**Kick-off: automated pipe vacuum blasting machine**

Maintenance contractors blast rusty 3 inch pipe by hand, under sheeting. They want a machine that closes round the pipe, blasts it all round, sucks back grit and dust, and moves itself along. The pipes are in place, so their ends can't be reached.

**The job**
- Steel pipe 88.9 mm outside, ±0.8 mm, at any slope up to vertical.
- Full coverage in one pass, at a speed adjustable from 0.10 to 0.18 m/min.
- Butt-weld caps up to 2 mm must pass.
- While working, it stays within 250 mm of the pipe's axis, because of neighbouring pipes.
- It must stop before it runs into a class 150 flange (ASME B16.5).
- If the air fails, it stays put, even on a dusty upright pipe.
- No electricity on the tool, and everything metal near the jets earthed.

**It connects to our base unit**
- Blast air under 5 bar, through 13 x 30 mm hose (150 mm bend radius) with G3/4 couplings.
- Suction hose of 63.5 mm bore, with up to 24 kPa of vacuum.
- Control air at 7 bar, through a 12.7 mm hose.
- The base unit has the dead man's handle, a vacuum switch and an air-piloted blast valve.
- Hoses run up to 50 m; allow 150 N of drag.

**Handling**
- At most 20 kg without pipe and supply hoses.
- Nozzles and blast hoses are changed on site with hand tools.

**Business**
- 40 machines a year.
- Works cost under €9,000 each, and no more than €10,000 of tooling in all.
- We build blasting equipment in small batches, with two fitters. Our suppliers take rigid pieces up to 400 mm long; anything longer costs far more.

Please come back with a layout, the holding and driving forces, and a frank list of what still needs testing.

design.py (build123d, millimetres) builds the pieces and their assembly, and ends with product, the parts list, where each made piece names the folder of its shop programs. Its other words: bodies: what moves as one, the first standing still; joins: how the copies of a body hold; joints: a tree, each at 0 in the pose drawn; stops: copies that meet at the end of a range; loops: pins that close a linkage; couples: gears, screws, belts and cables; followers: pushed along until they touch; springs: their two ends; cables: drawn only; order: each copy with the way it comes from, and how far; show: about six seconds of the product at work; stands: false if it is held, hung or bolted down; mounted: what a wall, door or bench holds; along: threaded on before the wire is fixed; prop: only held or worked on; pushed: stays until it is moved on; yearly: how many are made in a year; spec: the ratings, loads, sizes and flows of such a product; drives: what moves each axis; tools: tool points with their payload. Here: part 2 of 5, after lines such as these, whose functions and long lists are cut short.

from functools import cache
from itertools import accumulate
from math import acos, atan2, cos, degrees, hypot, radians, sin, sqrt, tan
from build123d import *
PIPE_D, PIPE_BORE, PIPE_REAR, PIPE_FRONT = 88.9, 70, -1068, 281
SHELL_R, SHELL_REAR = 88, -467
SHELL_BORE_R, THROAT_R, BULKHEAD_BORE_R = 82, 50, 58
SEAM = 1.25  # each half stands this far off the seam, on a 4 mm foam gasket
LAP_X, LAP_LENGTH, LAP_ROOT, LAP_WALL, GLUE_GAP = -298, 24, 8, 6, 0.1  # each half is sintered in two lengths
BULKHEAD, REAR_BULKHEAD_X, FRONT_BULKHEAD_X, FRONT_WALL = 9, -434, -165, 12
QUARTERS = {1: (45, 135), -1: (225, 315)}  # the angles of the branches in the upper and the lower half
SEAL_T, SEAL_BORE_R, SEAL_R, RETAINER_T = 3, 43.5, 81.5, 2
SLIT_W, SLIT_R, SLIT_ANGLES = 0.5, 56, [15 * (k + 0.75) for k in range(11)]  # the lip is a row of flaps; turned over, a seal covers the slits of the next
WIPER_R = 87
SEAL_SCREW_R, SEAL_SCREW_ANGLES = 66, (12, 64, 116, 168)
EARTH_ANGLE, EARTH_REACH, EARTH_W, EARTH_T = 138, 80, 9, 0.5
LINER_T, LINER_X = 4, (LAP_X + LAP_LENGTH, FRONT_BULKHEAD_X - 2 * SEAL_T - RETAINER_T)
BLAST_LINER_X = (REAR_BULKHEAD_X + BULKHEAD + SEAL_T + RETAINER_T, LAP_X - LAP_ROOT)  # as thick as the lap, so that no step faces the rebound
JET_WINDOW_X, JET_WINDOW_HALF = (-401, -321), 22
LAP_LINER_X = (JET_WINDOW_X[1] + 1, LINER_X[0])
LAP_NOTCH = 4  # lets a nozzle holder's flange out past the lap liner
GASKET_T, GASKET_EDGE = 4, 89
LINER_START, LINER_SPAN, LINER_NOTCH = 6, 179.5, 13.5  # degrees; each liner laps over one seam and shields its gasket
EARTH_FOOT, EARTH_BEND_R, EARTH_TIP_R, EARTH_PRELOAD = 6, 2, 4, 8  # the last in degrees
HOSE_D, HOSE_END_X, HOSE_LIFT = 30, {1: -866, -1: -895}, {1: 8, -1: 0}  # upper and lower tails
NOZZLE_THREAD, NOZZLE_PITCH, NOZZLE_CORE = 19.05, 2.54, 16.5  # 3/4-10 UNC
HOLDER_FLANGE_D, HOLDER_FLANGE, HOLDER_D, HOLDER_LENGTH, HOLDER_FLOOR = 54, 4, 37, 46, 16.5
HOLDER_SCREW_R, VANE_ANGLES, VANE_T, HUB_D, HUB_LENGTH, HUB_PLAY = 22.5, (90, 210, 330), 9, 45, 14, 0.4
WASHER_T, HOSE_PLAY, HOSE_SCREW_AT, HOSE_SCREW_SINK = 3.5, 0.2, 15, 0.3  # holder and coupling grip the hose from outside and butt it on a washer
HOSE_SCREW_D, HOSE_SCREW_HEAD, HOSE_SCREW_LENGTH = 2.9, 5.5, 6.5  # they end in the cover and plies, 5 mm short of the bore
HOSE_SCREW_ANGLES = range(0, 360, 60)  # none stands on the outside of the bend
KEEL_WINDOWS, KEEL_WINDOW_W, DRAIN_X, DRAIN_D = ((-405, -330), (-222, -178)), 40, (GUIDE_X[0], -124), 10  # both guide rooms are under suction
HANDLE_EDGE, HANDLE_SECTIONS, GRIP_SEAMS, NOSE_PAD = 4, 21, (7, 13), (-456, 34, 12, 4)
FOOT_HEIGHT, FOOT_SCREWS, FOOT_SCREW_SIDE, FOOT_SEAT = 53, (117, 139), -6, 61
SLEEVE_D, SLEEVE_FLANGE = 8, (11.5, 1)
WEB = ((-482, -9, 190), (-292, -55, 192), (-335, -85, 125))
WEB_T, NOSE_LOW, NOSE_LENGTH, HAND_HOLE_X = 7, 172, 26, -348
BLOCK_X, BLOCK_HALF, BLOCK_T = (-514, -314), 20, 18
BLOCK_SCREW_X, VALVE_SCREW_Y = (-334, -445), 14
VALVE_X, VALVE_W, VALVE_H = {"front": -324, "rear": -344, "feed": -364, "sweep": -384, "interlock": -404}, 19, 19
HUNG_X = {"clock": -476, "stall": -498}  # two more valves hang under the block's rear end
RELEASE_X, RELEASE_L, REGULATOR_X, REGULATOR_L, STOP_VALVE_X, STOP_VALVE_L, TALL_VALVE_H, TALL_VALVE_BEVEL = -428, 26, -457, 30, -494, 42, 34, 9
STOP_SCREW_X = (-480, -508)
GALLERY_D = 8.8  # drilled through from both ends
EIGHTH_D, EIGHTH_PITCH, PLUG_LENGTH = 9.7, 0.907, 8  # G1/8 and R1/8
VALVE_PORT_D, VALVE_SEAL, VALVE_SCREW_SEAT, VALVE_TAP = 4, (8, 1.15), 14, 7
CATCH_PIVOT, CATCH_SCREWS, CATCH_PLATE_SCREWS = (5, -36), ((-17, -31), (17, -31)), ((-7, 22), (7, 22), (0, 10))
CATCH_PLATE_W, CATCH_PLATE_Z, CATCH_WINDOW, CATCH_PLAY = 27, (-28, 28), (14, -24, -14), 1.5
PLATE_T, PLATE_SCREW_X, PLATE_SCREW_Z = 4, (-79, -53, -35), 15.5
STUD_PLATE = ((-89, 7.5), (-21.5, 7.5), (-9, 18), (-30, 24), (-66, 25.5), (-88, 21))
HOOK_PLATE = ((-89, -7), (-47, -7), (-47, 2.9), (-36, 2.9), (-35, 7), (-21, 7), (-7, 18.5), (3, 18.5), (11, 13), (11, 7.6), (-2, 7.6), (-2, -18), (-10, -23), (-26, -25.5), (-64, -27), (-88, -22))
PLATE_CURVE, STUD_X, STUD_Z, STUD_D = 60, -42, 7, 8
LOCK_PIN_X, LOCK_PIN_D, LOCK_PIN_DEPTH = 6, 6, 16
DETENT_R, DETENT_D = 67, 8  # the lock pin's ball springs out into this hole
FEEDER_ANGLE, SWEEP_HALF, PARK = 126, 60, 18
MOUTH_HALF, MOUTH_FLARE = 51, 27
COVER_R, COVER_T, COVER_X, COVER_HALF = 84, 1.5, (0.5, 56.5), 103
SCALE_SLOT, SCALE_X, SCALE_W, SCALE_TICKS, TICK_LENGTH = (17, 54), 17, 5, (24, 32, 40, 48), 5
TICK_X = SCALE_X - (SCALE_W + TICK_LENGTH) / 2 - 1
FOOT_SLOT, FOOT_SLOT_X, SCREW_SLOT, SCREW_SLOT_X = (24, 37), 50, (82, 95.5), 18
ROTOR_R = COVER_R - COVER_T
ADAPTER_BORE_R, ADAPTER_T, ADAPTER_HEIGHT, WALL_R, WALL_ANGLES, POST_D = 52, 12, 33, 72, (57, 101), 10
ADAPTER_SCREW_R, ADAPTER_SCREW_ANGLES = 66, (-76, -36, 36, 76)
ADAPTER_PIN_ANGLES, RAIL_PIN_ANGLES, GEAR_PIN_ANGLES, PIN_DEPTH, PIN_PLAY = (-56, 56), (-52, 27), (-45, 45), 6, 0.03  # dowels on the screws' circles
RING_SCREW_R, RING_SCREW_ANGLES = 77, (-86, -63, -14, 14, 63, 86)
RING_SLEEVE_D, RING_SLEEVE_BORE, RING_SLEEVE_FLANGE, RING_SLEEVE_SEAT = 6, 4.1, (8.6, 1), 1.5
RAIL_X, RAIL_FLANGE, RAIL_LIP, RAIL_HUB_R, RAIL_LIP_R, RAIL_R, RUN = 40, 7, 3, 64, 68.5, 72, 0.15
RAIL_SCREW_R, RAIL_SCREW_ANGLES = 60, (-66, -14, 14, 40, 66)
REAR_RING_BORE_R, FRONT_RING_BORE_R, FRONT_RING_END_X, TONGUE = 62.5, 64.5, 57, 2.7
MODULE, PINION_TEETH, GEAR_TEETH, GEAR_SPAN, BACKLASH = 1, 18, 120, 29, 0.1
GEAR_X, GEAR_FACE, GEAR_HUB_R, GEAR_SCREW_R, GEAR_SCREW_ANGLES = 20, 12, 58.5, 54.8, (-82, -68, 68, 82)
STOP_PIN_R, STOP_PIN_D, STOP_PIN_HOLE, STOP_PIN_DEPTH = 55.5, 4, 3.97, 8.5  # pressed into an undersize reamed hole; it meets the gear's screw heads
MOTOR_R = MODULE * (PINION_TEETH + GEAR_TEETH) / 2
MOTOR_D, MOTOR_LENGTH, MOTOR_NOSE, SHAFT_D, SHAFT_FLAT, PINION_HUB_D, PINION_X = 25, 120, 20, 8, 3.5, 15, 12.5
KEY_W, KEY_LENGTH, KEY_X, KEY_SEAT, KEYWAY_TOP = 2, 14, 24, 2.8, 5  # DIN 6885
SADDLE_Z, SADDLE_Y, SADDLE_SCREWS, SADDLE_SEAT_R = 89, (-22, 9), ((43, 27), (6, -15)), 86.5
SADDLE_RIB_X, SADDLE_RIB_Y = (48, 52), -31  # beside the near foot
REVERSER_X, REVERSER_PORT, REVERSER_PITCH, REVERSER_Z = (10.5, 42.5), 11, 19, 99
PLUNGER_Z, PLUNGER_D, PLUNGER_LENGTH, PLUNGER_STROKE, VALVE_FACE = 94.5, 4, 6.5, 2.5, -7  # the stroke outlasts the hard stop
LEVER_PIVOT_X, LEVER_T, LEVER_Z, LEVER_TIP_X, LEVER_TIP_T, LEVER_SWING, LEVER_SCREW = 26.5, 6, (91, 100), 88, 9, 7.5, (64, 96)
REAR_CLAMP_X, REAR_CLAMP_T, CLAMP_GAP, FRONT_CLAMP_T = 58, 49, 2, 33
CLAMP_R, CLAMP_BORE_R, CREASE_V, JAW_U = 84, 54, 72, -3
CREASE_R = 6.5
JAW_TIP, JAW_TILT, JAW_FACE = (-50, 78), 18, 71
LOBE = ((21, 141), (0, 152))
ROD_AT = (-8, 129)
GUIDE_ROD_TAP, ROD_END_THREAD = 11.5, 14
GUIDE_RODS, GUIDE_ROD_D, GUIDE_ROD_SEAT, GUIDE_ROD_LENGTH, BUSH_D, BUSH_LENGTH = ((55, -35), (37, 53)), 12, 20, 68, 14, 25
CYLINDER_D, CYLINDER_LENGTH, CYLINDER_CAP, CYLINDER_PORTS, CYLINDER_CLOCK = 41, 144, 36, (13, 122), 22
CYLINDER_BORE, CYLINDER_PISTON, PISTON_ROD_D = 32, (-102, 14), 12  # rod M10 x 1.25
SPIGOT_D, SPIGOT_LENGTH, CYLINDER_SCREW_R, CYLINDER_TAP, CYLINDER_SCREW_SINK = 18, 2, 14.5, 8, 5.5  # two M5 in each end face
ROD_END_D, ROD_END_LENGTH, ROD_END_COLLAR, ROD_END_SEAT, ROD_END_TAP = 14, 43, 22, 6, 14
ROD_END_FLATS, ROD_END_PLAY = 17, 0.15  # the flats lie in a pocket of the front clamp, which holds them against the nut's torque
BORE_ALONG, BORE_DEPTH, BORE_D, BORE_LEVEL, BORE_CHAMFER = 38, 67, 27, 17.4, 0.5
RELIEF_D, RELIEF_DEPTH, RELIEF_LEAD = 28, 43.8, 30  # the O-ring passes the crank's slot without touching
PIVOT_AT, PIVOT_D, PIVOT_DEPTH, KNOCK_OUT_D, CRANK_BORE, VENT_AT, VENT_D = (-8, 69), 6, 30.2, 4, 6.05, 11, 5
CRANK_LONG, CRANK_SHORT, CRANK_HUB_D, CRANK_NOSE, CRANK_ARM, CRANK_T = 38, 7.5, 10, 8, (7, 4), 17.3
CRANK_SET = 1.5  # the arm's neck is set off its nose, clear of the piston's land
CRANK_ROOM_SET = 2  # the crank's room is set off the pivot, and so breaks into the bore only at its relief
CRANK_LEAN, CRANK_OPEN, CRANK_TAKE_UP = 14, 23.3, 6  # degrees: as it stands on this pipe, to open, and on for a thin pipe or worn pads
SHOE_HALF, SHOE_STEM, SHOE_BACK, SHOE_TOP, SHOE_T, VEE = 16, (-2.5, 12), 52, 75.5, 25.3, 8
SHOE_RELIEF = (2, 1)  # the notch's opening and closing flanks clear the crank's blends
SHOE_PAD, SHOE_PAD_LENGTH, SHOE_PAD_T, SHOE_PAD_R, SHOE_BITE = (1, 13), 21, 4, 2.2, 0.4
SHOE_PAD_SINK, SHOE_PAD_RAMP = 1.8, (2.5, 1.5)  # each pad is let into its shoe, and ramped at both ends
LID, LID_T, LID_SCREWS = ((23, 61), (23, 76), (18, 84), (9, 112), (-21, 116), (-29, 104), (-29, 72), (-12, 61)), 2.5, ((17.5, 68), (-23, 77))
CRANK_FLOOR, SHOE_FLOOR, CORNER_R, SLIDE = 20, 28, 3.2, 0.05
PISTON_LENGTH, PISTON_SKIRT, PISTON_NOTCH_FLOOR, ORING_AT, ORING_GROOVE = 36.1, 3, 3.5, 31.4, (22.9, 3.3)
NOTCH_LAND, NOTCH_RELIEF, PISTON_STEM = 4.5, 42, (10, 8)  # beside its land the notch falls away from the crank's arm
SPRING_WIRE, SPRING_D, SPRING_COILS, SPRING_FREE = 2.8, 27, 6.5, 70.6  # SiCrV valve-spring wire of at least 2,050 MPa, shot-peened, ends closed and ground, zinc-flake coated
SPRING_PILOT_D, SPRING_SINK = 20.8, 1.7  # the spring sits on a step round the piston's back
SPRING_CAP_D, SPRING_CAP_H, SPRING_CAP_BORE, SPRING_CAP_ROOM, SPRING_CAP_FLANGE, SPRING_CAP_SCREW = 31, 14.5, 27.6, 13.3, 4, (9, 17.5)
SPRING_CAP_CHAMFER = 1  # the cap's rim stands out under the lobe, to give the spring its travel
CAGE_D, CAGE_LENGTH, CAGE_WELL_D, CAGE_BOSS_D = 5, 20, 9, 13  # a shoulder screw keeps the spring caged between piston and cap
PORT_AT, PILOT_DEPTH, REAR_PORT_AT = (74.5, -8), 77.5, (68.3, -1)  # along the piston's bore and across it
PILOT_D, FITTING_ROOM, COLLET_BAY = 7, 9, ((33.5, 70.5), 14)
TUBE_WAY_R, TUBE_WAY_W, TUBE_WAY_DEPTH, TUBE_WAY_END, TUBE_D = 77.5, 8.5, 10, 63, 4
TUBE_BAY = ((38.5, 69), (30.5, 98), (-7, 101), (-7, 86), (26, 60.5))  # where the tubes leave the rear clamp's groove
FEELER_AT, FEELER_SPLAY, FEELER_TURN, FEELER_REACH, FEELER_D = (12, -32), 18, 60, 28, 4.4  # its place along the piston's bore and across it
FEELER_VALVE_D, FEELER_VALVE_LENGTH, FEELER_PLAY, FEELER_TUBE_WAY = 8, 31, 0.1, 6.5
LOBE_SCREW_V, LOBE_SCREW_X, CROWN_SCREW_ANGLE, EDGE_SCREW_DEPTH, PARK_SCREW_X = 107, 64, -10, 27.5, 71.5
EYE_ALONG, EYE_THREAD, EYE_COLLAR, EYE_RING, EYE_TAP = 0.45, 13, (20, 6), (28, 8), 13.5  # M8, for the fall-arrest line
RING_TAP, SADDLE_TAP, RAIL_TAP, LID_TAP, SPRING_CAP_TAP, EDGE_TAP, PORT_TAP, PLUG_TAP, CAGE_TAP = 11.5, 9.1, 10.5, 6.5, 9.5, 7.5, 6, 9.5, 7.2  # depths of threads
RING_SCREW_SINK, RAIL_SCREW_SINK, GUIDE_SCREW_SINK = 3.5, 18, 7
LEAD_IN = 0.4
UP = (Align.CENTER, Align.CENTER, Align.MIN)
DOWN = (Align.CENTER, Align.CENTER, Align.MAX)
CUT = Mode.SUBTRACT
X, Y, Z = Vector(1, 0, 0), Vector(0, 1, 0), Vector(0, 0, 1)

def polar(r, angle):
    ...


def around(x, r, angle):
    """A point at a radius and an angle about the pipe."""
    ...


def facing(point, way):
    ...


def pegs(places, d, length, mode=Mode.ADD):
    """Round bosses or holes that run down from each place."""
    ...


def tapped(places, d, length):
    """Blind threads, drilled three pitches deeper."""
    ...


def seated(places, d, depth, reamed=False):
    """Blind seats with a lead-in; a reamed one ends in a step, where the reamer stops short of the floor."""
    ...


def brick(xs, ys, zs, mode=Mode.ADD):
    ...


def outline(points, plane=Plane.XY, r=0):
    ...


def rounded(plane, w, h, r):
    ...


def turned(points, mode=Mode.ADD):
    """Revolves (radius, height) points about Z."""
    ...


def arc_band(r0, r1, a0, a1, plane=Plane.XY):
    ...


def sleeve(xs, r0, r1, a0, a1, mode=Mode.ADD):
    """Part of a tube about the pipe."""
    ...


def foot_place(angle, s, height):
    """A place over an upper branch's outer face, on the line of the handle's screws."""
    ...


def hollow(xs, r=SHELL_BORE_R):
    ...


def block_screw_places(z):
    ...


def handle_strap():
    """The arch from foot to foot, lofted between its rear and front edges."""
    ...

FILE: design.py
def make_handle():
    nose, top, leg = (Vector(p) for p in WEB)
    web = Plane(nose, x_dir=top - nose, z_dir=(top - nose).cross(leg - nose))
    web = web if web.z_dir.Y > 0 else web.reverse()
    on_web = lambda x, z: tuple(web.to_local_coords(Vector(x, nose.Y - (web.z_dir.X * (x - nose.X) + web.z_dir.Z * (z - nose.Z)) / web.z_dir.Y, z)))[:2]
    with BuildPart() as strut:
        with BuildSketch(web) as plate:
            add(outline([on_web(*p) for p in ((nose.X, nose.Z), (top.X + 8, top.Z - 1), (-290, 160), (-322, 128), (-420, NOSE_LOW + 3), (nose.X, NOSE_LOW + 3))]))
            fillet(plate.vertices().sort_by_distance((*on_web(-420, NOSE_LOW + 3), 0))[0], 60)
            add(outline([on_web(*p) for p in ((HAND_HOLE_X, 200), (HAND_HOLE_X, 177), (-322, 170), (-303, 180), (-303, 200))], r=4), mode=CUT)
        extrude(amount=WEB_T)
    with BuildPart() as part:
        sections = handle_strap()
        loft(sections)
        for k in GRIP_SEAMS:
            extrude(offset(sections[k], 2, mode=Mode.PRIVATE) - offset(sections[k], -0.8, mode=Mode.PRIVATE), 0.5, both=True, mode=CUT)
        for a in QUARTERS[1]:
            with Locations(foot_place(a, sum(FOOT_SCREWS) / 2, FOOT_HEIGHT)):
                Box(90, 130, 50, align=DOWN, mode=CUT)
        add([strut.part, mirror(strut.part, Plane.XZ, mode=Mode.PRIVATE)])
        roof = lambda x: -nose.Y - (top.Y - nose.Y) * (x - nose.X) / (top.X - nose.X) - 1.5
        for end, low in ((nose.X + NOSE_LENGTH, NOSE_LOW + 1), (HAND_HOLE_X - 24, nose.Z - 5)):
            extrude(outline([(nose.X, -roof(nose.X)), (end, -roof(end)), (end, roof(end)), (nose.X, roof(nose.X))], Plane.XY.offset(low)), nose.Z + 1.5 - low, dir=Z)
        x, length, width, height = NOSE_PAD
        extrude(rounded(Plane.XY.offset(nose.Z).shift_origin((x, 0, nose.Z)), length, width, 5), 1.5 + height, taper=20)
        seats = [foot_place(a, s, FOOT_SEAT) for a in QUARTERS[1] for s in FOOT_SCREWS]
        pegs(seats, SLEEVE_D + 0.3, FOOT_SEAT - FOOT_HEIGHT, CUT)
        pegs([p * Pos(0, 0, 25) for p in seats], 12, 25, CUT)
    return part.part


def half_ring(r0, r1, t, lift, holes=SEAL_SCREW_ANGLES):
    """A flat half ring with the seal's screw holes. A retainer's ends stop short of the seam by lift; a seal's lip is slit."""
    with BuildPart() as part:
        with BuildSketch():
            Circle(r1)
            Circle(r0, mode=CUT)
            split(bisect_by=Plane.XZ.offset(-lift), keep=Keep.BOTTOM)
            with Locations(*[polar(SEAL_SCREW_R, a) for a in holes]):
                Circle(2, mode=CUT)
            for angle in SLIT_ANGLES if r0 < SLIT_R else ():
                Rectangle(SLIT_R, SLIT_W, rotation=angle, align=(Align.MIN, Align.CENTER), mode=CUT)
        extrude(amount=t)
    return part.part


WIPER_HOLES = (*SEAL_SCREW_ANGLES, 180 - EARTH_ANGLE)


@cache
def make_grit_seal():
    return half_ring(SEAL_BORE_R, SEAL_R, SEAL_T, 0)


@cache
def make_seal_retainer():
    return half_ring(BULKHEAD_BORE_R, SEAL_R, RETAINER_T, SEAM)


@cache
def make_wiper():
    return half_ring(SEAL_BORE_R, WIPER_R, SEAL_T, 0, WIPER_HOLES)


@cache
def make_wiper_retainer():
    return half_ring(BULKHEAD_BORE_R, WIPER_R, RETAINER_T, SEAM, WIPER_HOLES)


EARTH_DROP = SEAL_SCREW_R - EARTH_FOOT - PIPE_D / 2
EARTH_BEND = degrees(atan2(EARTH_REACH, EARTH_DROP - EARTH_BEND_R))
EARTH_LEG = hypot(EARTH_REACH, EARTH_DROP - EARTH_BEND_R - EARTH_T)


def make_earth_finger():
    """A spring strip: its foot lies on XY round the screw, and its leg rises toward +X to ride on the pipe."""
    centre = (EARTH_FOOT, EARTH_T + EARTH_BEND_R)
    on_bend = lambda r, a: (centre[0] + r * sin(radians(a)), centre[1] - r * cos(radians(a)))
    run = Vector(*polar(EARTH_LEG, EARTH_BEND))
    inner, outer = on_bend(EARTH_BEND_R, EARTH_BEND), on_bend(EARTH_BEND_R + EARTH_T, EARTH_BEND)
    with BuildPart() as part:
        with BuildSketch(Plane.XZ):
            with BuildLine():
                Polyline((EARTH_FOOT, 0), (-EARTH_FOOT, 0), (-EARTH_FOOT, EARTH_T), (EARTH_FOOT, EARTH_T))
                ThreePointArc((EARTH_FOOT, EARTH_T), on_bend(EARTH_BEND_R, EARTH_BEND / 2), inner)
                Polyline(inner, run + inner, run + outer, outer)
                ThreePointArc(outer, on_bend(EARTH_BEND_R + EARTH_T, EARTH_BEND / 2), (EARTH_FOOT, 0))
            make_face()
        extrude(amount=EARTH_W / 2, both=True)
        fillet(part.edges().filter_by(lambda e: abs(e.length - EARTH_T) < 0.01 and e.center().Z > EARTH_REACH / 2), EARTH_TIP_R)
        pegs([Pos(0, 0, EARTH_T)], 4, EARTH_T, CUT)
    return part.part


@cache
def make_gasket():
    """One seam's strip, with a tongue on each bulkhead."""
    with BuildPart() as part:
        with BuildSketch():
            for x0, x1, y0 in ((SHELL_REAR, STUD_X - 6, SHELL_BORE_R), *[(x, x + BULKHEAD, BULKHEAD_BORE_R) for x in (SHELL_REAR, REAR_BULKHEAD_X, FRONT_BULKHEAD_X)]):
                with Locations((x0, y0)):
                    Rectangle(x1 - x0, GASKET_EDGE - y0, align=Align.MIN)
        extrude(amount=GASKET_T)
    return part.part


JET_WINDOWS = [(JET_WINDOW_X, a, JET_WINDOW_HALF) for a in QUARTERS[1]]
# Each liner's length, outer radius, thickness and windows; a window has a length, a middle angle and a half angle
LINERS = {"Upper blast liner": (BLAST_LINER_X, SHELL_BORE_R, LAP_WALL, JET_WINDOWS),
          "Lower blast liner": (BLAST_LINER_X, SHELL_BORE_R, LAP_WALL, [*JET_WINDOWS, (KEEL_WINDOWS[0], 90, LINER_NOTCH)]),
          "Lap liner": (LAP_LINER_X, SHELL_BORE_R - LAP_WALL, LINER_T, [((JET_WINDOW_X[1], LAP_LINER_X[0] + LAP_NOTCH), a, JET_WINDOW_HALF) for a in QUARTERS[1]]),
          "Upper liner": (LINER_X, SHELL_BORE_R, LINER_T, []),
          "Lower liner": (LINER_X, SHELL_BORE_R, LINER_T, [(KEEL_WINDOWS[1], 90, LINER_NOTCH)])}


def liner(name):
    xs, outer, t, windows = LINERS[name]
    with BuildPart() as part:
        sleeve(xs, outer - t, outer, LINER_START, LINER_START + LINER_SPAN)
        for length, angle, half in windows:
            sleeve(length, outer - t - 1, outer + 1, angle - half, angle + half, CUT)
    return part.part


def make_upper_blast_liner():
    return liner("Upper blast liner")


def make_lower_blast_liner():
    return liner("Lower blast liner")


@cache
def make_lap_liner():
    """Covers the lap and its joint with the blast liner, where the jets' rebound strikes first."""
    return liner("Lap liner")


def make_upper_liner():
    return liner("Upper liner")


def make_lower_liner():
    return liner("Lower liner")


def hose_screw_places(r, z, turn=0):
    return [rim_place(z, a + turn, r) for a in HOSE_SCREW_ANGLES]


def sunk_hose_screws(r, z, turn=0):
    with Locations(*hose_screw_places(r, z, turn)):
        CounterSinkHole(1.6, HOSE_SCREW_HEAD / 2 + HOSE_SCREW_SINK, r - HOSE_D / 2 + 1, 90)


HOLDER_HOSE_SCREW = HOLDER_FLOOR + WASHER_T + HOSE_SCREW_AT


@cache
def make_nozzle_holder():
    """Z runs up the branch from the face that the nozzle seats on. Hose, washer and nozzle have one bore, so the grit meets no metal."""
    body, socket = HOLDER_D / 2, (HOSE_D + HOSE_PLAY) / 2
    with BuildPart() as part:
        turned([(NOZZLE_THREAD / 2, 0), (HOLDER_FLANGE_D / 2, 0), (HOLDER_FLANGE_D / 2, HOLDER_FLANGE), (body, HOLDER_FLANGE), (body, HOLDER_LENGTH - 1), (body - 1, HOLDER_LENGTH),
                (socket + 1, HOLDER_LENGTH), (socket, HOLDER_LENGTH - 1), (socket, HOLDER_FLOOR), (NOZZLE_THREAD / 2, HOLDER_FLOOR)])
        sunk_hose_screws(body, HOLDER_HOSE_SCREW)
        pegs([Pos(*polar(HOLDER_SCREW_R, a), HOLDER_FLANGE) for a in VANE_ANGLES], 4, HOLDER_FLANGE, CUT)
    return part.part


def countersunk(points, d, t):
    """Clearance holes with countersinks for ISO 10642 screws, in a plate from Z = 0 to t."""
    with Locations(*[(*p, t) for p in points]):
        CounterSinkHole({3: 3.4, 4: 4.5}[d] / 2, 1.12 * d, t, 90)


def seam_outline(points, r):
    """A seam plate's outline, with its long outer edge curved."""
    with BuildSketch() as sketch:
        add(outline(points))
        corners = sketch.vertices()
        fillet(corners.filter_by(lambda v: abs(v.Y) >= 24), PLATE_CURVE)
        fillet(sketch.vertices().filter_by(lambda v: abs(v.Y) < 24 and any((c.center() - v.center()).length < 0.01 for c in corners)), r)
    return sketch.sketch


def make_stud_plate():
    with BuildPart() as part:
        with BuildSketch():
            add(seam_outline(STUD_PLATE, 1))
            with Locations((STUD_X, STUD_Z)):
                Circle(STUD_D / 2 + 0.3, mode=CUT)
        extrude(amount=PLATE_T)
        countersunk([(x, PLATE_SCREW_Z) for x in PLATE_SCREW_X], 4, PLATE_T)
    return part.part


def make_hook_plate():
    """Its hook clears the lock pin by more than the catch's play, so the pin is never under load while the catch holds."""
    with BuildPart() as part:
        extrude(seam_outline(HOOK_PLATE, 1.5), PLATE_T, dir=Z)
        countersunk([(x, -PLATE_SCREW_Z) for x in PLATE_SCREW_X], 4, PLATE_T)
    return part.part


def make_catch_plate():
    with BuildPart() as part:
        with BuildSketch():
            with Locations((0, sum(CATCH_PLATE_Z) / 2)):
                RectangleRounded(CATCH_PLATE_W, CATCH_PLATE_Z[1] - CATCH_PLATE_Z[0], 3)
            with Locations((0, sum(CATCH_WINDOW[1:]) / 2)):
                RectangleRounded(CATCH_WINDOW[0], CATCH_WINDOW[2] - CATCH_WINDOW[1], 1, mode=CUT)
        extrude(amount=PLATE_T)
        countersunk(CATCH_PLATE_SCREWS, 4, PLATE_T)
    return part.part


def valve_seats(z):
    """Where the seven valves that open into the gallery stand on the block, or hang under it; the block's underside lies at z."""
    return {**{valve: Pos(x, 0, z + BLOCK_T) for valve, x in VALVE_X.items()}, **{valve: Pos(x, 0, z) * Rot(0, 180, 0) for valve, x in HUNG_X.items()}}


def valve_screws(seats):
    return [seat * Pos(0, y) for seat in seats for y in (-VALVE_SCREW_Y, VALVE_SCREW_Y)]


def tall_seats(z):
    return [Pos(x, 0, z + BLOCK_T) for x in (RELEASE_X, REGULATOR_X, *STOP_SCREW_X)]


GALLERY_MOUTHS = [facing((x, 0, BLOCK_T / 2), X * way) for x, way in zip(BLOCK_X, (-1, 1))]


def make_valve_block():
    """The rail under the valves, whose gallery has air only while the interlock valve holds; Z = 0 lies on the deck."""
    with BuildPart() as part:
        brick(BLOCK_X, (-BLOCK_HALF, BLOCK_HALF), (0, BLOCK_T))
        pegs(GALLERY_MOUTHS, EIGHTH_D, PLUG_TAP, CUT)
        pegs(GALLERY_MOUTHS[:1], GALLERY_D, BLOCK_X[1] - BLOCK_X[0], CUT)
        with Locations(*valve_seats(0).values()):
            CounterBoreHole(VALVE_PORT_D / 2, VALVE_SEAL[0] / 2, VALVE_SEAL[1], BLOCK_T / 2)
        tapped(valve_screws([*valve_seats(0).values(), *tall_seats(0)]), 3, VALVE_TAP)
        with Locations(*block_screw_places(BLOCK_T)):
            CounterBoreHole(2.25, 4, 5, BLOCK_T)
    return part.part


# ---------------------------------------------------------------- sweep; Z is the tool's X

def horseshoe(r0, r1, z):
    """A ring with the flared mouth that drops over the pipe."""
    flare = MOUTH_HALF + 100 * tan(radians(MOUTH_FLARE))
    with BuildSketch(Plane.XY.offset(z)) as sketch:
        Circle(r1)
        Circle(r0, mode=CUT)
        add(outline([(0, MOUTH_HALF), (-100, flare), (-100, -flare), (0, -MOUTH_HALF)]), mode=CUT)
    return sketch.sketch


def circle_places(r, angles, z, way=1):
    return [facing((*polar(r, a), z), Z * way) for a in angles]


def rim_place(z, angle, r=ROTOR_R):
    return facing((*polar(r, angle), z), (*polar(1, angle), 0))


def toothed(teeth, half_count=None):
    """An involute spur wheel of 20 degrees with a tooth on +X, or a sector of it with so many teeth to each side."""
    pitch = MODULE * teeth / 2
    base, root, tip = pitch * cos(radians(20)), pitch - 1.25 * MODULE, pitch + MODULE
    involute = lambda r: degrees(tan(acos(base / r)) - acos(base / r))
    half = lambda r: 90 / teeth - degrees(BACKLASH / 2 / pitch) + involute(pitch) - involute(max(r, base))
    flank = (max(root, base), pitch, tip)
    edges = []
    for k in range(-half_count, half_count + 1) if half_count else range(teeth):
        at = lambda r, way, k=k: (*polar(r, 360 * k / teeth + way * half(r)), 0)
        for way in (-1, 1):
            edges.append(Edge.make_three_point_arc(*[at(r, way) for r in flank]))
            edges += [Edge.make_line(at(root, way), at(base, way))] if root < base else []
        edges += [Edge.make_line(at(tip, -1), at(tip, 1))] + ([] if k == half_count else [Edge.make_line(at(root, 1), at(root, -1, k + 1))])
    if half_count:
        edges.append(Edge.make_three_point_arc(at(root, 1), (-root, 0, 0), at(root, -1, -half_count)))
    return Face(Wire(edges))


COVER_SCREWS = ((SCREW_SLOT_X, SCREW_SLOT[1]), (SCREW_SLOT_X, -SCREW_SLOT[1]))
POST_ANGLES = [a for a in RING_SCREW_ANGLES if abs(a) < WALL_ANGLES[0]]


def make_adapter():
    """The rotor's base: it is screwed to the upper barrel, and carries the motor and the slide rings."""
    with BuildPart() as part:
        extrude(horseshoe(ADAPTER_BORE_R, ROTOR_R, 0), ADAPTER_T)
        for a0, a1 in (WALL_ANGLES, (-WALL_ANGLES[1], -WALL_ANGLES[0])):
            extrude(arc_band(WALL_R, ROTOR_R, a0, a1), ADAPTER_HEIGHT, dir=Z)
        pegs(circle_places(RING_SCREW_R, POST_ANGLES, ADAPTER_HEIGHT), POST_D, ADAPTER_HEIGHT)
        pegs(circle_places(MOTOR_R, [0], ADAPTER_T), MOTOR_NOSE, ADAPTER_T, CUT)
        seated(circle_places(STOP_PIN_R, [0], ADAPTER_T), STOP_PIN_HOLE, STOP_PIN_DEPTH, reamed=True)
        seated(circle_places(ADAPTER_SCREW_R, ADAPTER_PIN_ANGLES, 0, -1), 5, PIN_DEPTH, reamed=True)
        pegs(circle_places(ADAPTER_SCREW_R, ADAPTER_SCREW_ANGLES, ADAPTER_T), 5.5, ADAPTER_T, CUT)
        tapped(circle_places(RING_SCREW_R, RING_SCREW_ANGLES, ADAPTER_HEIGHT), 4, RING_TAP)
        pegs(circle_places(RING_SCREW_R, RING_SCREW_ANGLES, ADAPTER_HEIGHT), RING_SLEEVE_D, RING_SLEEVE_SEAT, CUT)
        pegs([rim_place(*s) for s in COVER_SCREWS], 4, ROTOR_R - WALL_R + 0.5, CUT)
        tapped([rim_place(*SADDLE_SCREWS[1])], 4, SADDLE_TAP)
        pegs(circle_places(DETENT_R, [90], ADAPTER_T), DETENT_D, ADAPTER_T, CUT)
        pegs([rim_place(LOCK_PIN_X, 90)], LOCK_PIN_D, LOCK_PIN_DEPTH, CUT)
    return part.part


RING_JOINT_X = RAIL_X + RAIL_FLANGE + RAIL_LIP + RUN

def make_rear_slide_ring():
    with BuildPart() as part:
        extrude(horseshoe(REAR_RING_BORE_R, ROTOR_R, ADAPTER_HEIGHT), RAIL_X - RUN - ADAPTER_HEIGHT)
        extrude(horseshoe(RAIL_R + RUN, ROTOR_R, ADAPTER_HEIGHT), RING_JOINT_X - ADAPTER_HEIGHT)
        pegs(circle_places(RING_SCREW_R, RING_SCREW_ANGLES, RING_JOINT_X), RING_SLEEVE_D, RING_JOINT_X - ADAPTER_HEIGHT, CUT)
        pegs([rim_place(*SADDLE_SCREWS[0])], 4, ROTOR_R - RAIL_R, CUT)
    return part.part


def make_front_slide_ring():
    with BuildPart() as part:
        extrude(horseshoe(FRONT_RING_BORE_R, ROTOR_R, RING_JOINT_X), FRONT_RING_END_X - RING_JOINT_X)
        extrude(horseshoe(FRONT_RING_BORE_R, RAIL_LIP_R - RUN, RING_JOINT_X), -TONGUE)
        with Locations(*circle_places(RING_SCREW_R, RING_SCREW_ANGLES, FRONT_RING_END_X)):
            CounterBoreHole(RING_SLEEVE_D / 2, RING_SLEEVE_FLANGE[0] / 2 + 0.1, RING_SCREW_SINK, FRONT_RING_END_X - RING_JOINT_X)
    return part.part


RING_SLEEVE_X = ADAPTER_HEIGHT - RING_SLEEVE_SEAT
RING_SLEEVE_R, RING_SLEEVE_LENGTH = RING_SLEEVE_D / 2 - 0.02, FRONT_RING_END_X - RING_SCREW_SINK - RING_SLEEVE_X


@cache
def make_ring_sleeve():
    """Pilots both slide rings on the adapter and takes the screw's preload, so that the acetal doesn't creep."""
    bore, r, top, (d, t) = RING_SLEEVE_BORE / 2, RING_SLEEVE_R, RING_SLEEVE_LENGTH, RING_SLEEVE_FLANGE
    with BuildPart() as part:
        turned([(bore, 0), (r - 0.3, 0), (r, 0.3), (r, top), (d / 2, top), (d / 2, top + t), (bore, top + t)])
    return part.part


def make_rail():
    """The fixed half of the sweep bearing; its hooked rim keeps the rotor on although both are open below."""
    with BuildPart() as part:
        extrude(horseshoe(MOUTH_HALF, RAIL_R, RAIL_X), RAIL_FLANGE)
        extrude(horseshoe(MOUTH_HALF, RAIL_HUB_R, RAIL_X), REAR_CLAMP_X - RAIL_X)
        extrude(horseshoe(RAIL_LIP_R, RAIL_R, RAIL_X), RAIL_FLANGE + RAIL_LIP)
        tapped(circle_places(RAIL_SCREW_R, RAIL_SCREW_ANGLES, REAR_CLAMP_X), 4, RAIL_TAP)
        pegs(circle_places(GEAR_SCREW_R, GEAR_SCREW_ANGLES, REAR_CLAMP_X), 4, REAR_CLAMP_X - RAIL_X, CUT)
        seated(circle_places(RAIL_SCREW_R, RAIL_PIN_ANGLES, REAR_CLAMP_X), 4, PIN_DEPTH, reamed=True)
        seated(circle_places(GEAR_SCREW_R, GEAR_PIN_ANGLES, RAIL_X, -1), 3, PIN_DEPTH, reamed=True)
    return part.part


def gear_band(r):
    half = (GEAR_SPAN + 0.5) * 360 / GEAR_TEETH
    return arc_band(MOUTH_HALF, r, -half, half, Plane.XY.offset(GEAR_X))


def make_gear_sector():
    with BuildPart() as part:
        extrude(gear_band(GEAR_HUB_R), RAIL_X - GEAR_X, dir=Z)
        extrude((Pos(0, 0, GEAR_X) * toothed(GEAR_TEETH, GEAR_SPAN)) & gear_band(ROTOR_R), GEAR_FACE, dir=Z)
        pegs(circle_places(GEAR_SCREW_R, GEAR_SCREW_ANGLES, RAIL_X), 4.2, RAIL_X - GEAR_X, CUT)
        seated(circle_places(GEAR_SCREW_R, GEAR_PIN_ANGLES, RAIL_X), 3 + PIN_PLAY, PIN_DEPTH + 0.5, reamed=True)
    return part.part


PINION_SCREW = rim_place((PINION_X + GEAR_X) / 2 - 0.5, 180, PINION_HUB_D / 2)


def make_pinion():
    with BuildPart() as part:
        extrude(Pos(0, 0, GEAR_X) * toothed(PINION_TEETH), GEAR_FACE, dir=Z)
        pegs([Pos(0, 0, GEAR_X)], PINION_HUB_D, GEAR_X - PINION_X)
        pegs([Pos(0, 0, GEAR_X + GEAR_FACE)], SHAFT_D, GEAR_X + GEAR_FACE - PINION_X, CUT)
        brick((0, KEYWAY_TOP), (-KEY_W / 2, KEY_W / 2), (PINION_X, GEAR_X + GEAR_FACE), CUT)
        pegs([PINION_SCREW], 4, PINION_HUB_D / 2, CUT)
    return part.part


COVER_SLOTS = ((SCALE_X, SCALE_W, SCALE_SLOT), (FOOT_SLOT_X, 3, FOOT_SLOT), (SCREW_SLOT_X, 4.5, (SCREW_SLOT[0], SCREW_SLOT[1] + 1.6)))
COVER_HOLES = (COVER_SCREWS[1], *SADDLE_SCREWS)
LOCK_PIN_CLEAR = 7


def make_ring_cover():
    with BuildPart() as part:
        extrude(arc_band(ROTOR_R, COVER_R, -COVER_HALF, COVER_HALF, Plane.XY.offset(COVER_X[0])), COVER_X[1] - COVER_X[0], dir=Z)
        for x, w, angles in COVER_SLOTS:
            extrude(arc_band(ROTOR_R - 1, COVER_R + 1, *angles, Plane.XY.offset(x - w / 2)), w, dir=Z, mode=CUT)
        pegs([rim_place(*s, COVER_R + 1) for s in COVER_HOLES], 4.5, COVER_T + 2, CUT)
        pegs([rim_place(LOCK_PIN_X, 90, COVER_R + 1)], LOCK_PIN_CLEAR, COVER_T + 2, CUT)
        with Locations(*[rim_place(TICK_X, a, COVER_R) for a in SCALE_TICKS]):
            Box(TICK_LENGTH, 0.3, 0.6, mode=CUT)
    return part.part


def reverser_screw_places(z):
    return [Pos(x, -16, z) for x in REVERSER_X]


def saddle_screw_places():
    return [facing(around(x, SADDLE_SEAT_R, 90 + a), around(0, 1, 90 + a)) for x, a in SADDLE_SCREWS]


def make_saddle():
    """Carries the reversing valves and the trip lever on the ring cover; built in the tool's frame."""
    with BuildPart() as part:
        brick(COVER_X, SADDLE_Y, (COVER_R - 6, SADDLE_Z))
        brick(SADDLE_RIB_X, (SADDLE_RIB_Y, SADDLE_Y[0]), (COVER_R - 8, SADDLE_Z))
        for x, a in SADDLE_SCREWS:
            sleeve((x - 5.5, x + 5.5), COVER_R, SADDLE_SEAT_R, *sorted((90, 90 + a + (4.5 if a > 0 else -4.5))))
        pegs([Pos(LEVER_PIVOT_X, 0, LEVER_Z[0])], 9, LEVER_Z[0] - COVER_R)
        foot = REVERSER_PITCH / 2 + 1.25
        brick((REVERSER_X[0] + foot, REVERSER_X[1] - foot), (SADDLE_Y[0], VALVE_FACE), (SADDLE_Z, SADDLE_Z + 1.5))  # keeps the valves from turning
        hollow((-1, REAR_CLAMP_X), COVER_R)
        pegs([p * Pos(0, 0, 6) for p in saddle_screw_places()], 8.4, 6, CUT)
        pegs(saddle_screw_places(), 4.5, 4, CUT)
        pegs([Pos(LEVER_PIVOT_X, 0, LEVER_Z[0])], 5, 8, CUT)
        pegs(reverser_screw_places(SADDLE_Z), 4, 5, CUT)
    return part.part


LEVER_SCREW_PLACE = facing((LEVER_SCREW[0], -LEVER_T / 2, LEVER_SCREW[1]), -Y)


def make_trip_lever():
    """Its tip meets a lobe at each end of the sweep, and its shank then presses one of the reversing valves."""
    low, high = LEVER_Z
    knee = LEVER_TIP_X - 24
    with BuildPart() as part:
        extrude(outline([(-2, low), (knee - 2, low), (LEVER_TIP_X - 9, COVER_R + 2), (LEVER_TIP_X, low + 3), (LEVER_TIP_X - 2, low + 6), (LEVER_TIP_X - 10, low + 4), (knee, high + 1), (knee - 6, high), (-2, high)], Plane.XZ, 0.8), LEVER_T / 2, both=True)
        extrude(outline([(LEVER_TIP_X - 16, low + 1), (LEVER_TIP_X - 9, COVER_R + 2.5), (LEVER_TIP_X - 1, low + 3), (LEVER_TIP_X - 10, low + 3.5)], Plane.XZ, 0.8), LEVER_TIP_T / 2, both=True)
        pegs([Pos(LEVER_PIVOT_X, 0, high)], 9, high - low)
        pegs([Pos(LEVER_PIVOT_X, 0, high)], 5.3, high - low, CUT)
        pegs([LEVER_SCREW_PLACE], 2.3, LEVER_T, CUT)
    return part.part


# ---------------------------------------------------------------- clamps; X is U, Y is V, Z the depth

INWARD, OUTWARD = Vector(*polar(1, -JAW_TILT)), Vector(*polar(1, 90 - JAW_TILT))


def in_bore(along, across=0, depth=BORE_LEVEL, side=1):
    """A point measured from the mouth of a lobe's piston bore."""
    p = Vector(*JAW_TIP) + OUTWARD * (BORE_ALONG + across) + INWARD * along
    return Vector(p.X, side * p.Y, depth)


def bore_place(along, side, across=0, depth=BORE_LEVEL):
    """Z points out of the piston bore, X deeper into the plate."""
    return Location(Plane(in_bore(along, across, depth, side), x_dir=Z, z_dir=(-INWARD.X, -side * INWARD.Y, 0)))


def both_lobes(points, z, way=1):
    return [facing((p[0], side * p[1], z), Z * way) for side in (1, -1) for p in points]


def flat(p):
    return p.X, p.Y


def piston_pin(turn=0):
    """The middle of the crank's long nose, with the crank turned so far toward open."""
    return Vector(*PIVOT_AT) + Vector(*polar(CRANK_LONG, 90 - JAW_TILT + CRANK_LEAN + turn))


def shoe_pin(turn=0):
    """The short arm lies square to the shoe at half of the whole swing."""
    return Vector(*PIVOT_AT) + Vector(*polar(CRANK_SHORT, turn - (CRANK_OPEN - CRANK_TAKE_UP) / 2))


CREASE, JAW = (sqrt(CLAMP_R ** 2 - CREASE_V ** 2), CREASE_V), (JAW_U, sqrt(CLAMP_BORE_R ** 2 - JAW_U ** 2))
PISTON_PIN, SHOE_PIN = piston_pin(), shoe_pin()
PISTON_STROKE, TAKE_UP = (round(abs((piston_pin(turn) - PISTON_PIN).dot(INWARD)), 1) for turn in (CRANK_OPEN, -CRANK_TAKE_UP))
SHOE_STROKE = round((shoe_pin(CRANK_OPEN) - SHOE_PIN).Y, 1)
PISTON_NOTCH = CRANK_NOSE + 2 * SLIDE
PISTON_BACK = round((PISTON_PIN - in_bore(0, 0, 0)).dot(INWARD) - PISTON_NOTCH / 2 - PISTON_SKIRT, 1)
SPRING_SEAT = PISTON_BACK + SPRING_SINK
SPRING_FITTED = SPRING_SEAT + SPRING_CAP_ROOM
# The piston opens until its stem meets the cap's boss, and closes until the caging screw's head meets the floor of the well
CAGE_SEAT = PISTON_BACK - PISTON_STEM[1]
CAGE_BOSS, CAGE_FLOOR = round(CAGE_SEAT - PISTON_STROKE, 2), round(CAGE_SEAT + TAKE_UP - CAGE_LENGTH, 2)
SEALING_DEPTH = RELIEF_DEPTH + (RELIEF_D - BORE_D) / 2 / tan(radians(RELIEF_LEAD))
FRONT_PORT, REAR_PORT = flat(in_bore(*PORT_AT)), flat(in_bore(*REAR_PORT_AT))
SPRING_CAP_HOLES = [Pos(way * SPRING_CAP_SCREW[0], way * SPRING_CAP_SCREW[1]) for way in (1, -1)]
CYLINDER_SCREWS = [flat(Vector(*ROD_AT) + Vector(*polar(way * CYLINDER_SCREW_R, -CYLINDER_CLOCK))) for way in (1, -1)]


def clamp_outline():
    lobe = [CREASE, *LOBE, flat(in_bore(0, JAW_FACE - BORE_ALONG)), JAW_TIP, JAW]
    with BuildSketch() as sketch:
        with BuildLine():
            for side in (1, -1):
                Polyline(*[(u, side * v) for u, v in lobe])
            ThreePointArc(CREASE, (CLAMP_R, 0), (CREASE[0], -CREASE[1]))
            ThreePointArc(JAW, (CLAMP_BORE_R, 0), (JAW[0], -JAW[1]))
        make_face()
        fillet(sketch.vertices().filter_by(lambda v: abs(abs(v.Y) - CREASE_V) < 0.01), CREASE_R)
    return sketch.sketch


def shoe_pocket():
    left, right, head = SHOE_STEM[0], SHOE_STEM[1], SHOE_HALF + 1
    back, top = SHOE_BACK + SHOE_STROKE + 0.6, SHOE_TOP + SHOE_STROKE + 0.5
    return outline([(-head - 14, 40), (head, 40), (head, back), (right, back + 3), (right, top), (left, top), (left, back + 3), (-head - 14, back + 3)], r=CORNER_R)


def crank_pocket():
    swing = [flat(piston_pin(turn)) for turn in (-CRANK_TAKE_UP, 0, CRANK_OPEN / 2, CRANK_OPEN)]
    with BuildSketch() as sketch:
        add(outline([(PIVOT_AT[0] - CRANK_ROOM_SET, PIVOT_AT[1]), *swing]))
        offset(amount=CRANK_NOSE / 2 + 0.6)
        with Locations((PIVOT_AT[0] + CRANK_SHORT / 2 - 1, PIVOT_AT[1])):
            SlotCenterToCenter(CRANK_SHORT - 2, CRANK_HUB_D + 2)
        with Locations((SHOE_STEM[0], SHOE_TOP)):
            Circle(CRANK_NOSE / 2)  # leaves no thin web between the crank's room and the shoe's
    return sketch.sketch


def lid_outline(grow=0):
    with BuildSketch() as sketch:
        add(outline(LID, r=CORNER_R + 1))
        if grow:
            offset(amount=grow)
    return sketch.sketch


def clamp_plate(thickness):
    """What both clamps share: the horseshoe, and in each lobe the rooms for piston, crank and shoe."""
    extrude(clamp_outline(), thickness, dir=Z)
    for room, floor in ((lid_outline(0.2), LID_T), (crank_pocket(), CRANK_FLOOR), (shoe_pocket(), SHOE_FLOOR)):
        extrude(room, floor, dir=Z, mode=CUT)
        extrude(mirror(room, Plane.XZ, mode=Mode.PRIVATE), floor, dir=Z, mode=CUT)
    wide, r = RELIEF_D / 2, BORE_D / 2
    bore = [(0, 0), (wide + BORE_CHAMFER, 0), (wide, -BORE_CHAMFER), (wide, -RELIEF_DEPTH), (r, -SEALING_DEPTH), (r, -BORE_DEPTH), (0, -BORE_DEPTH)]
    for mouth in (Plane(bore_place(0, side)) for side in (1, -1)):
        revolve(outline(bore, Plane(mouth.origin, x_dir=mouth.x_dir, z_dir=-mouth.y_dir)), Axis(mouth.origin, mouth.z_dir), mode=CUT)
    tapped([bore_place(0, side) * hole for side in (1, -1) for hole in SPRING_CAP_HOLES], 4, SPRING_CAP_TAP)
    seated(both_lobes([PIVOT_AT], CRANK_FLOOR, -1), PIVOT_D, PIVOT_DEPTH - CRANK_FLOOR, reamed=True)
    pegs(both_lobes([PIVOT_AT], thickness), KNOCK_OUT_D, thickness, CUT)
    pegs(both_lobes([flat(in_bore(VENT_AT))], thickness), VENT_D, thickness - BORE_LEVEL, CUT)
    tapped(both_lobes(LID_SCREWS, LID_T, -1), 3, LID_TAP)


def edge_place(a, b, along, depth, side=1):
    """A place on the plate's edge between two corners, a fraction along it."""
    p, way = Vector(*a) + (Vector(*b) - Vector(*a)) * along, Vector(*b) - Vector(*a)
    return facing((p.X, side * p.Y, depth), (way.Y, -side * way.X, 0))


FRONT_EDGE_SCREWS = [edge_place(*LOBE, 0.6, EDGE_SCREW_DEPTH, side) for side in (1, -1)] + [rim_place(EDGE_SCREW_DEPTH, CROWN_SCREW_ANGLE, CLAMP_R)]
REAR_EDGE_SCREWS = [edge_place(CREASE, LOBE[0], (LOBE_SCREW_V - CREASE_V) / (LOBE[0][1] - CREASE_V), REAR_CLAMP_X + REAR_CLAMP_T - LOBE_SCREW_X, side) for side in (1, -1)]
EYE_PLACE = edge_place(*LOBE, EYE_ALONG, REAR_CLAMP_T / 2, -1)  # on the near lobe
PARK_SCREW = rim_place(REAR_CLAMP_X + REAR_CLAMP_T - PARK_SCREW_X, FEEDER_ANGLE - 90 - PARK, CLAMP_R)  # the tool is opened with the trip lever over it


FEELER_SEAT = flat(in_bore(*FEELER_AT))
FEELER_SCREWS = {side: bore_place(0, side, FEELER_AT[1]) for side in (1, -1)}


def feeler_place(side):
    """In the front face by the jaw's tip; X is the way that the whisker leans, so that a flange bends it aside.

    Its tip stands at radius 93 and 26 ahead of the face: on the disc of a class 150 flange (ASME B16.5, radius 95.25) before the plate meets the studs (22 proud) or a pad the hub."""
    return Pos(FEELER_SEAT[0], side * FEELER_SEAT[1], FRONT_CLAMP_T) * Rot(0, 0, side * FEELER_TURN)


def rod_end_pockets():
    with BuildSketch() as sketch:
        with Locations(*[(ROD_AT[0], side * ROD_AT[1]) for side in (1, -1)]):
            RectangleRounded(ROD_END_COLLAR + 0.5, ROD_END_FLATS + ROD_END_PLAY, CORNER_R)
    return sketch.sketch


def tube_way(rear=False):
    """The groove that takes the air tubes from one lobe to the other, with bays in which the fittings' collets are reached."""
    end = polar(TUBE_WAY_R, TUBE_WAY_END)
    with BuildSketch() as sketch:
        with BuildLine() as line:
            ThreePointArc((end[0], -end[1]), (TUBE_WAY_R, 0), end)
            for side in () if rear else (1, -1):
                Line((end[0], side * end[1]), (FRONT_PORT[0], side * FRONT_PORT[1]))
        SlotArc(line.wire(), TUBE_WAY_W)
        for side in (1, -1) if rear else ():
            add(outline([(u, side * v) for u, v in TUBE_BAY[::side]], r=CORNER_R + 1))
        for side in () if rear else (1, -1):
            with Locations((COLLET_BAY[0][0], side * COLLET_BAY[0][1])):
                Circle(COLLET_BAY[1] / 2)
    return sketch.sketch


def make_front_clamp():
    with BuildPart() as part:
        clamp_plate(FRONT_CLAMP_T)
        pegs(both_lobes([ROD_AT], FRONT_CLAMP_T), ROD_END_D + 0.2, FRONT_CLAMP_T, CUT)
        extrude(rod_end_pockets(), ROD_END_SEAT, dir=Z, mode=CUT)
        seated([facing((*p, 0), -Z) for p in GUIDE_RODS], GUIDE_ROD_D, GUIDE_ROD_SEAT)
        with Locations(*[(*p, FRONT_CLAMP_T) for p in GUIDE_RODS]):
            CounterBoreHole(2.25, 4, GUIDE_SCREW_SINK, FRONT_CLAMP_T - GUIDE_ROD_SEAT)
        pegs([bore_place(0, side, PORT_AT[1]) for side in (1, -1)], PILOT_D, PILOT_DEPTH, CUT)
        extrude(tube_way(), TUBE_WAY_DEPTH, dir=Z, mode=CUT)
        ports = both_lobes([FRONT_PORT], TUBE_WAY_DEPTH, -1)
        pegs(ports, 5, PORT_TAP, CUT)
        pegs(ports, 4.2, BORE_LEVEL + 2 - TUBE_WAY_DEPTH, CUT)
        tapped(FRONT_EDGE_SCREWS, 4, EDGE_TAP)
        feelers = both_lobes([FEELER_SEAT], FRONT_CLAMP_T)
        seated(feelers, FEELER_VALVE_D + FEELER_PLAY, FEELER_VALVE_LENGTH)
        pegs(feelers, FEELER_TUBE_WAY, FRONT_CLAMP_T, CUT)
        pegs(FEELER_SCREWS.values(), 4, FEELER_AT[0], CUT)
    return part.part


def make_rear_clamp():
    """It stands turned over, so its own Y is the feeder's -V."""
    with BuildPart() as part:
        clamp_plate(REAR_CLAMP_T)
        pegs(both_lobes([ROD_AT], REAR_CLAMP_T), PISTON_ROD_D + 1, REAR_CLAMP_T, CUT)
        pegs(both_lobes([ROD_AT], REAR_CLAMP_T), SPIGOT_D, SPIGOT_LENGTH + 0.5, CUT)
        with Locations(*both_lobes(CYLINDER_SCREWS, 0, -1)):
            CounterBoreHole(2.75, 4.75, CYLINDER_SCREW_SINK, REAR_CLAMP_T)
        seated([facing((u, -v, 0), -Z) for u, v in GUIDE_RODS], BUSH_D, BUSH_LENGTH)
        pegs([Pos(u, -v, REAR_CLAMP_T) for u, v in GUIDE_RODS], GUIDE_ROD_D + 0.5, REAR_CLAMP_T, CUT)
        seated(circle_places(RAIL_SCREW_R, [-a for a in RAIL_PIN_ANGLES], REAR_CLAMP_T), 4 + PIN_PLAY, PIN_DEPTH + 0.5, reamed=True)
        pegs([Pos(*FRONT_PORT, REAR_CLAMP_T)], FITTING_ROOM, REAR_CLAMP_T, CUT)
        seated(both_lobes([FEELER_SEAT], REAR_CLAMP_T), FEELER_TUBE_WAY, REAR_CLAMP_T)
        ports = both_lobes([REAR_PORT], REAR_CLAMP_T - TUBE_WAY_DEPTH)
        pegs(ports, 5, PORT_TAP, CUT)
        pegs(ports, 4.2, REAR_CLAMP_T - TUBE_WAY_DEPTH - BORE_LEVEL, CUT)
        with Locations(*circle_places(RAIL_SCREW_R, [-a for a in RAIL_SCREW_ANGLES], 0, -1)):
            CounterBoreHole(2.25, 4, RAIL_SCREW_SINK, REAR_CLAMP_T)
        extrude(Pos(0, 0, REAR_CLAMP_T) * tube_way(rear=True), TUBE_WAY_DEPTH, dir=-Z, mode=CUT)
        tapped([*REAR_EDGE_SCREWS, PARK_SCREW], 4, EDGE_TAP)
        tapped([EYE_PLACE], 8, EYE_TAP)
    return part.part


@cache
def make_crank():
    """A bell crank of 5 to 1 with round noses in the piston and in the shoe, greased there and on its pin; the pivot is its origin."""
    long, short = (pin - Vector(*PIVOT_AT) for pin in (PISTON_PIN, SHOE_PIN))
    across = long.normalized().cross(Z)
    (root, neck), end = (across * width / 2 for width in CRANK_ARM), long - across * CRANK_SET
    with BuildPart() as part:
        with BuildSketch():
            Circle(CRANK_HUB_D / 2)
            with Locations(long, short):
                Circle(CRANK_NOSE / 2)
            add(outline([flat(p) for p in (root, end + neck, end - neck, -root)]))
            Rectangle(CRANK_SHORT, CRANK_ARM[1], rotation=degrees(atan2(short.Y, short.X)), align=(Align.MIN, Align.CENTER))
            offset(amount=CORNER_R)
            offset(amount=-CORNER_R)
            Circle(CRANK_BORE / 2, mode=CUT)
        extrude(amount=CRANK_T)
    return part.part


VEE_APEX = (PIPE_D / 2 - SHOE_BITE + SHOE_PAD_T - SHOE_PAD_SINK) / cos(radians(VEE))


def vee_face(way):
    """One flank of a shoe, at the middle of its pad; Z points at the pipe."""
    slope = Vector(way * cos(radians(VEE)), -sin(radians(VEE)))
    return Plane(Vector(0, VEE_APEX, SHOE_T / 2) + slope * sum(SHOE_PAD) / 2, x_dir=slope, z_dir=(-way * sin(radians(VEE)), -cos(radians(VEE)), 0))


def pad_outline(plane, grow=0):
    return rounded(plane, SHOE_PAD[1] - SHOE_PAD[0] + 2 * grow, SHOE_PAD_LENGTH + 2 * grow, SHOE_PAD_R + grow)


@cache
def make_shoe():
    left, right, edge = SHOE_STEM[0] + SLIDE, SHOE_STEM[1] - SLIDE, VEE_APEX - SHOE_HALF * tan(radians(VEE))
    with BuildPart() as part:
        with BuildSketch() as sketch:
            add(outline([(0, VEE_APEX), (SHOE_HALF, edge), (SHOE_HALF, SHOE_BACK - 1), (right, SHOE_BACK + 2), (right, SHOE_TOP), (left, SHOE_TOP), (left, SHOE_BACK + 1), (-SHOE_HALF, SHOE_BACK - 2), (-SHOE_HALF, edge)]))
            fillet(sketch.vertices().filter_by(lambda v: abs(v.X) < SHOE_HALF - 1), CORNER_R)
            with Locations((SHOE_PIN.X - 4, SHOE_PIN.Y)):
                SlotCenterToCenter(9, CRANK_NOSE + 2 * SLIDE, mode=CUT)
            for way, relief in zip((1, -1), SHOE_RELIEF):
                with Locations((left, SHOE_PIN.Y + way * CRANK_NOSE / 2)):
                    Rectangle(relief, relief, rotation=45, mode=CUT)
        extrude(amount=SHOE_T)
        for way in (1, -1):
            extrude(pad_outline(vee_face(way), GLUE_GAP), -SHOE_PAD_SINK, mode=CUT)
    return part.part


@cache
def make_shoe_pad():
    """The pocket's walls take the feed's thrust and the sweep's torque; the glue only keeps it in."""
    (run, rise), end = SHOE_PAD_RAMP, SHOE_PAD_LENGTH / 2
    with BuildPart() as part:
        extrude(pad_outline(Plane.XY), SHOE_PAD_T)
        for way in (1, -1):
            ramp = [(way * (end - run), SHOE_PAD_T), (way * end, SHOE_PAD_T), (way * end, SHOE_PAD_T - rise)]
            extrude(outline(ramp, Plane.YZ), SHOE_PAD[1], both=True, mode=CUT)
    return part.part


PISTON_D, SKIRT_D, SKIRT_LENGTH = BORE_D - 0.08, RELIEF_D - 0.08, PISTON_SKIRT + PISTON_NOTCH + 0.5


def piston_notch(x):
    """The notch as seen from the lid, run out past both sides of the piston."""
    reach, flank = BORE_D / 2 + 6, PISTON_SKIRT + PISTON_NOTCH
    fall = flank + (reach - NOTCH_LAND) * tan(radians(NOTCH_RELIEF))
    return outline([(-reach, PISTON_SKIRT), (reach, PISTON_SKIRT), (reach, fall), (NOTCH_LAND, flank), (-NOTCH_LAND, flank), (-reach, fall)], Plane.YZ.offset(x))


@cache
def make_piston():
    """Its back is Z = 0. The spring bears on the step round it, the air on the far end; the crank's nose lies in the notch."""
    r, skirt, pilot, (root, width), (stem, height) = PISTON_D / 2, SKIRT_D / 2, SPRING_PILOT_D / 2, ORING_GROOVE, PISTON_STEM
    with BuildPart() as part:
        turned([(0, -height), (stem / 2, -height), (stem / 2, 0), (pilot - LEAD_IN, 0), (pilot, LEAD_IN), (pilot, SPRING_SINK),
                (skirt - LEAD_IN, SPRING_SINK), (skirt, SPRING_SINK + LEAD_IN), (skirt, SKIRT_LENGTH - 0.5), (r, SKIRT_LENGTH), (r, ORING_AT),
                (root / 2, ORING_AT), (root / 2, ORING_AT + width), (r, ORING_AT + width), (r, PISTON_LENGTH - LEAD_IN), (r - LEAD_IN, PISTON_LENGTH), (0, PISTON_LENGTH)])
        extrude(piston_notch(PISTON_NOTCH_FLOOR), BORE_D, dir=-X, mode=CUT)
        tapped([facing((0, 0, -height), -Z)], 4, CAGE_TAP)
    return part.part


@cache
def make_clamp_spring():
    with BuildPart() as part:
        turned([(SPRING_D / 2 - SPRING_WIRE, 0), (SPRING_D / 2, 0), (SPRING_D / 2, SPRING_FITTED), (SPRING_D / 2 - SPRING_WIRE, SPRING_FITTED)])
    return part.part


def spring_cap_outline():
    with BuildSketch() as sketch:
        Circle(SPRING_CAP_D / 2)
        SlotCenterToCenter(2 * hypot(*SPRING_CAP_SCREW), 9, rotation=degrees(atan2(*SPRING_CAP_SCREW[::-1])))
        fillet(sketch.vertices().filter_by(lambda v: abs(hypot(v.X, v.Y) - SPRING_CAP_D / 2) < 0.01 and abs(v.Y) > 1), 5.5)
    return sketch.sketch


@cache
def make_spring_cap():
    """With piston, spring and caging screw it is one cartridge: its screws go in unloaded, and slackening them frees the pipe when the air fails."""
    with BuildPart() as part:
        extrude(spring_cap_outline(), SPRING_CAP_FLANGE, dir=Z)
        Cylinder(SPRING_CAP_D / 2, SPRING_CAP_H, align=UP)
        chamfer(part.faces().sort_by(Axis.Z)[-1].edges(), SPRING_CAP_CHAMFER)
        Cylinder(SPRING_CAP_BORE / 2, SPRING_CAP_ROOM, align=UP, mode=CUT)
        top = [Pos(0, 0, SPRING_CAP_H)]
        pegs(top, CAGE_BOSS_D, SPRING_CAP_H + CAGE_BOSS)
        pegs(top, CAGE_WELL_D, SPRING_CAP_H + CAGE_FLOOR, CUT)
        pegs(top, CAGE_D + 0.3, SPRING_CAP_H + CAGE_BOSS, CUT)
        pegs([hole * Pos(0, 0, SPRING_CAP_FLANGE) for hole in SPRING_CAP_HOLES], 4.5, SPRING_CAP_FLANGE, CUT)
    return part.part


def lid(side):
    """Closes a lobe's pocket and carries the outer end of the crank's pin; Z = LID_T is its outer face."""
    with BuildPart() as part:
        extrude(lid_outline() if side < 0 else mirror(lid_outline(), Plane.XZ, mode=Mode.PRIVATE), LID_T, dir=Z)
        pegs([Pos(PIVOT_AT[0], -side * PIVOT_AT[1], LID_T)], PIVOT_D, LID_T, CUT)
        countersunk([(u, -side * v) for u, v in LID_SCREWS], 3, LID_T)
    return part.part


@cache
def make_left_lid():
    return lid(1)


@cache
def make_right_lid():
    return lid(-1)


GUIDE_ROD_R = GUIDE_ROD_D / 2 - 0.01


@cache
def make_guide_rod():
    with BuildPart() as part:
        turned([(0, 0), (GUIDE_ROD_R - 0.8, 0), (GUIDE_ROD_R, 0.8), (GUIDE_ROD_R, GUIDE_ROD_LENGTH - 0.5), (GUIDE_ROD_R - 0.5, GUIDE_ROD_LENGTH), (0, GUIDE_ROD_LENGTH)])
        tapped([Pos(0, 0, GUIDE_ROD_LENGTH)], 4, GUIDE_ROD_TAP)
    return part.part
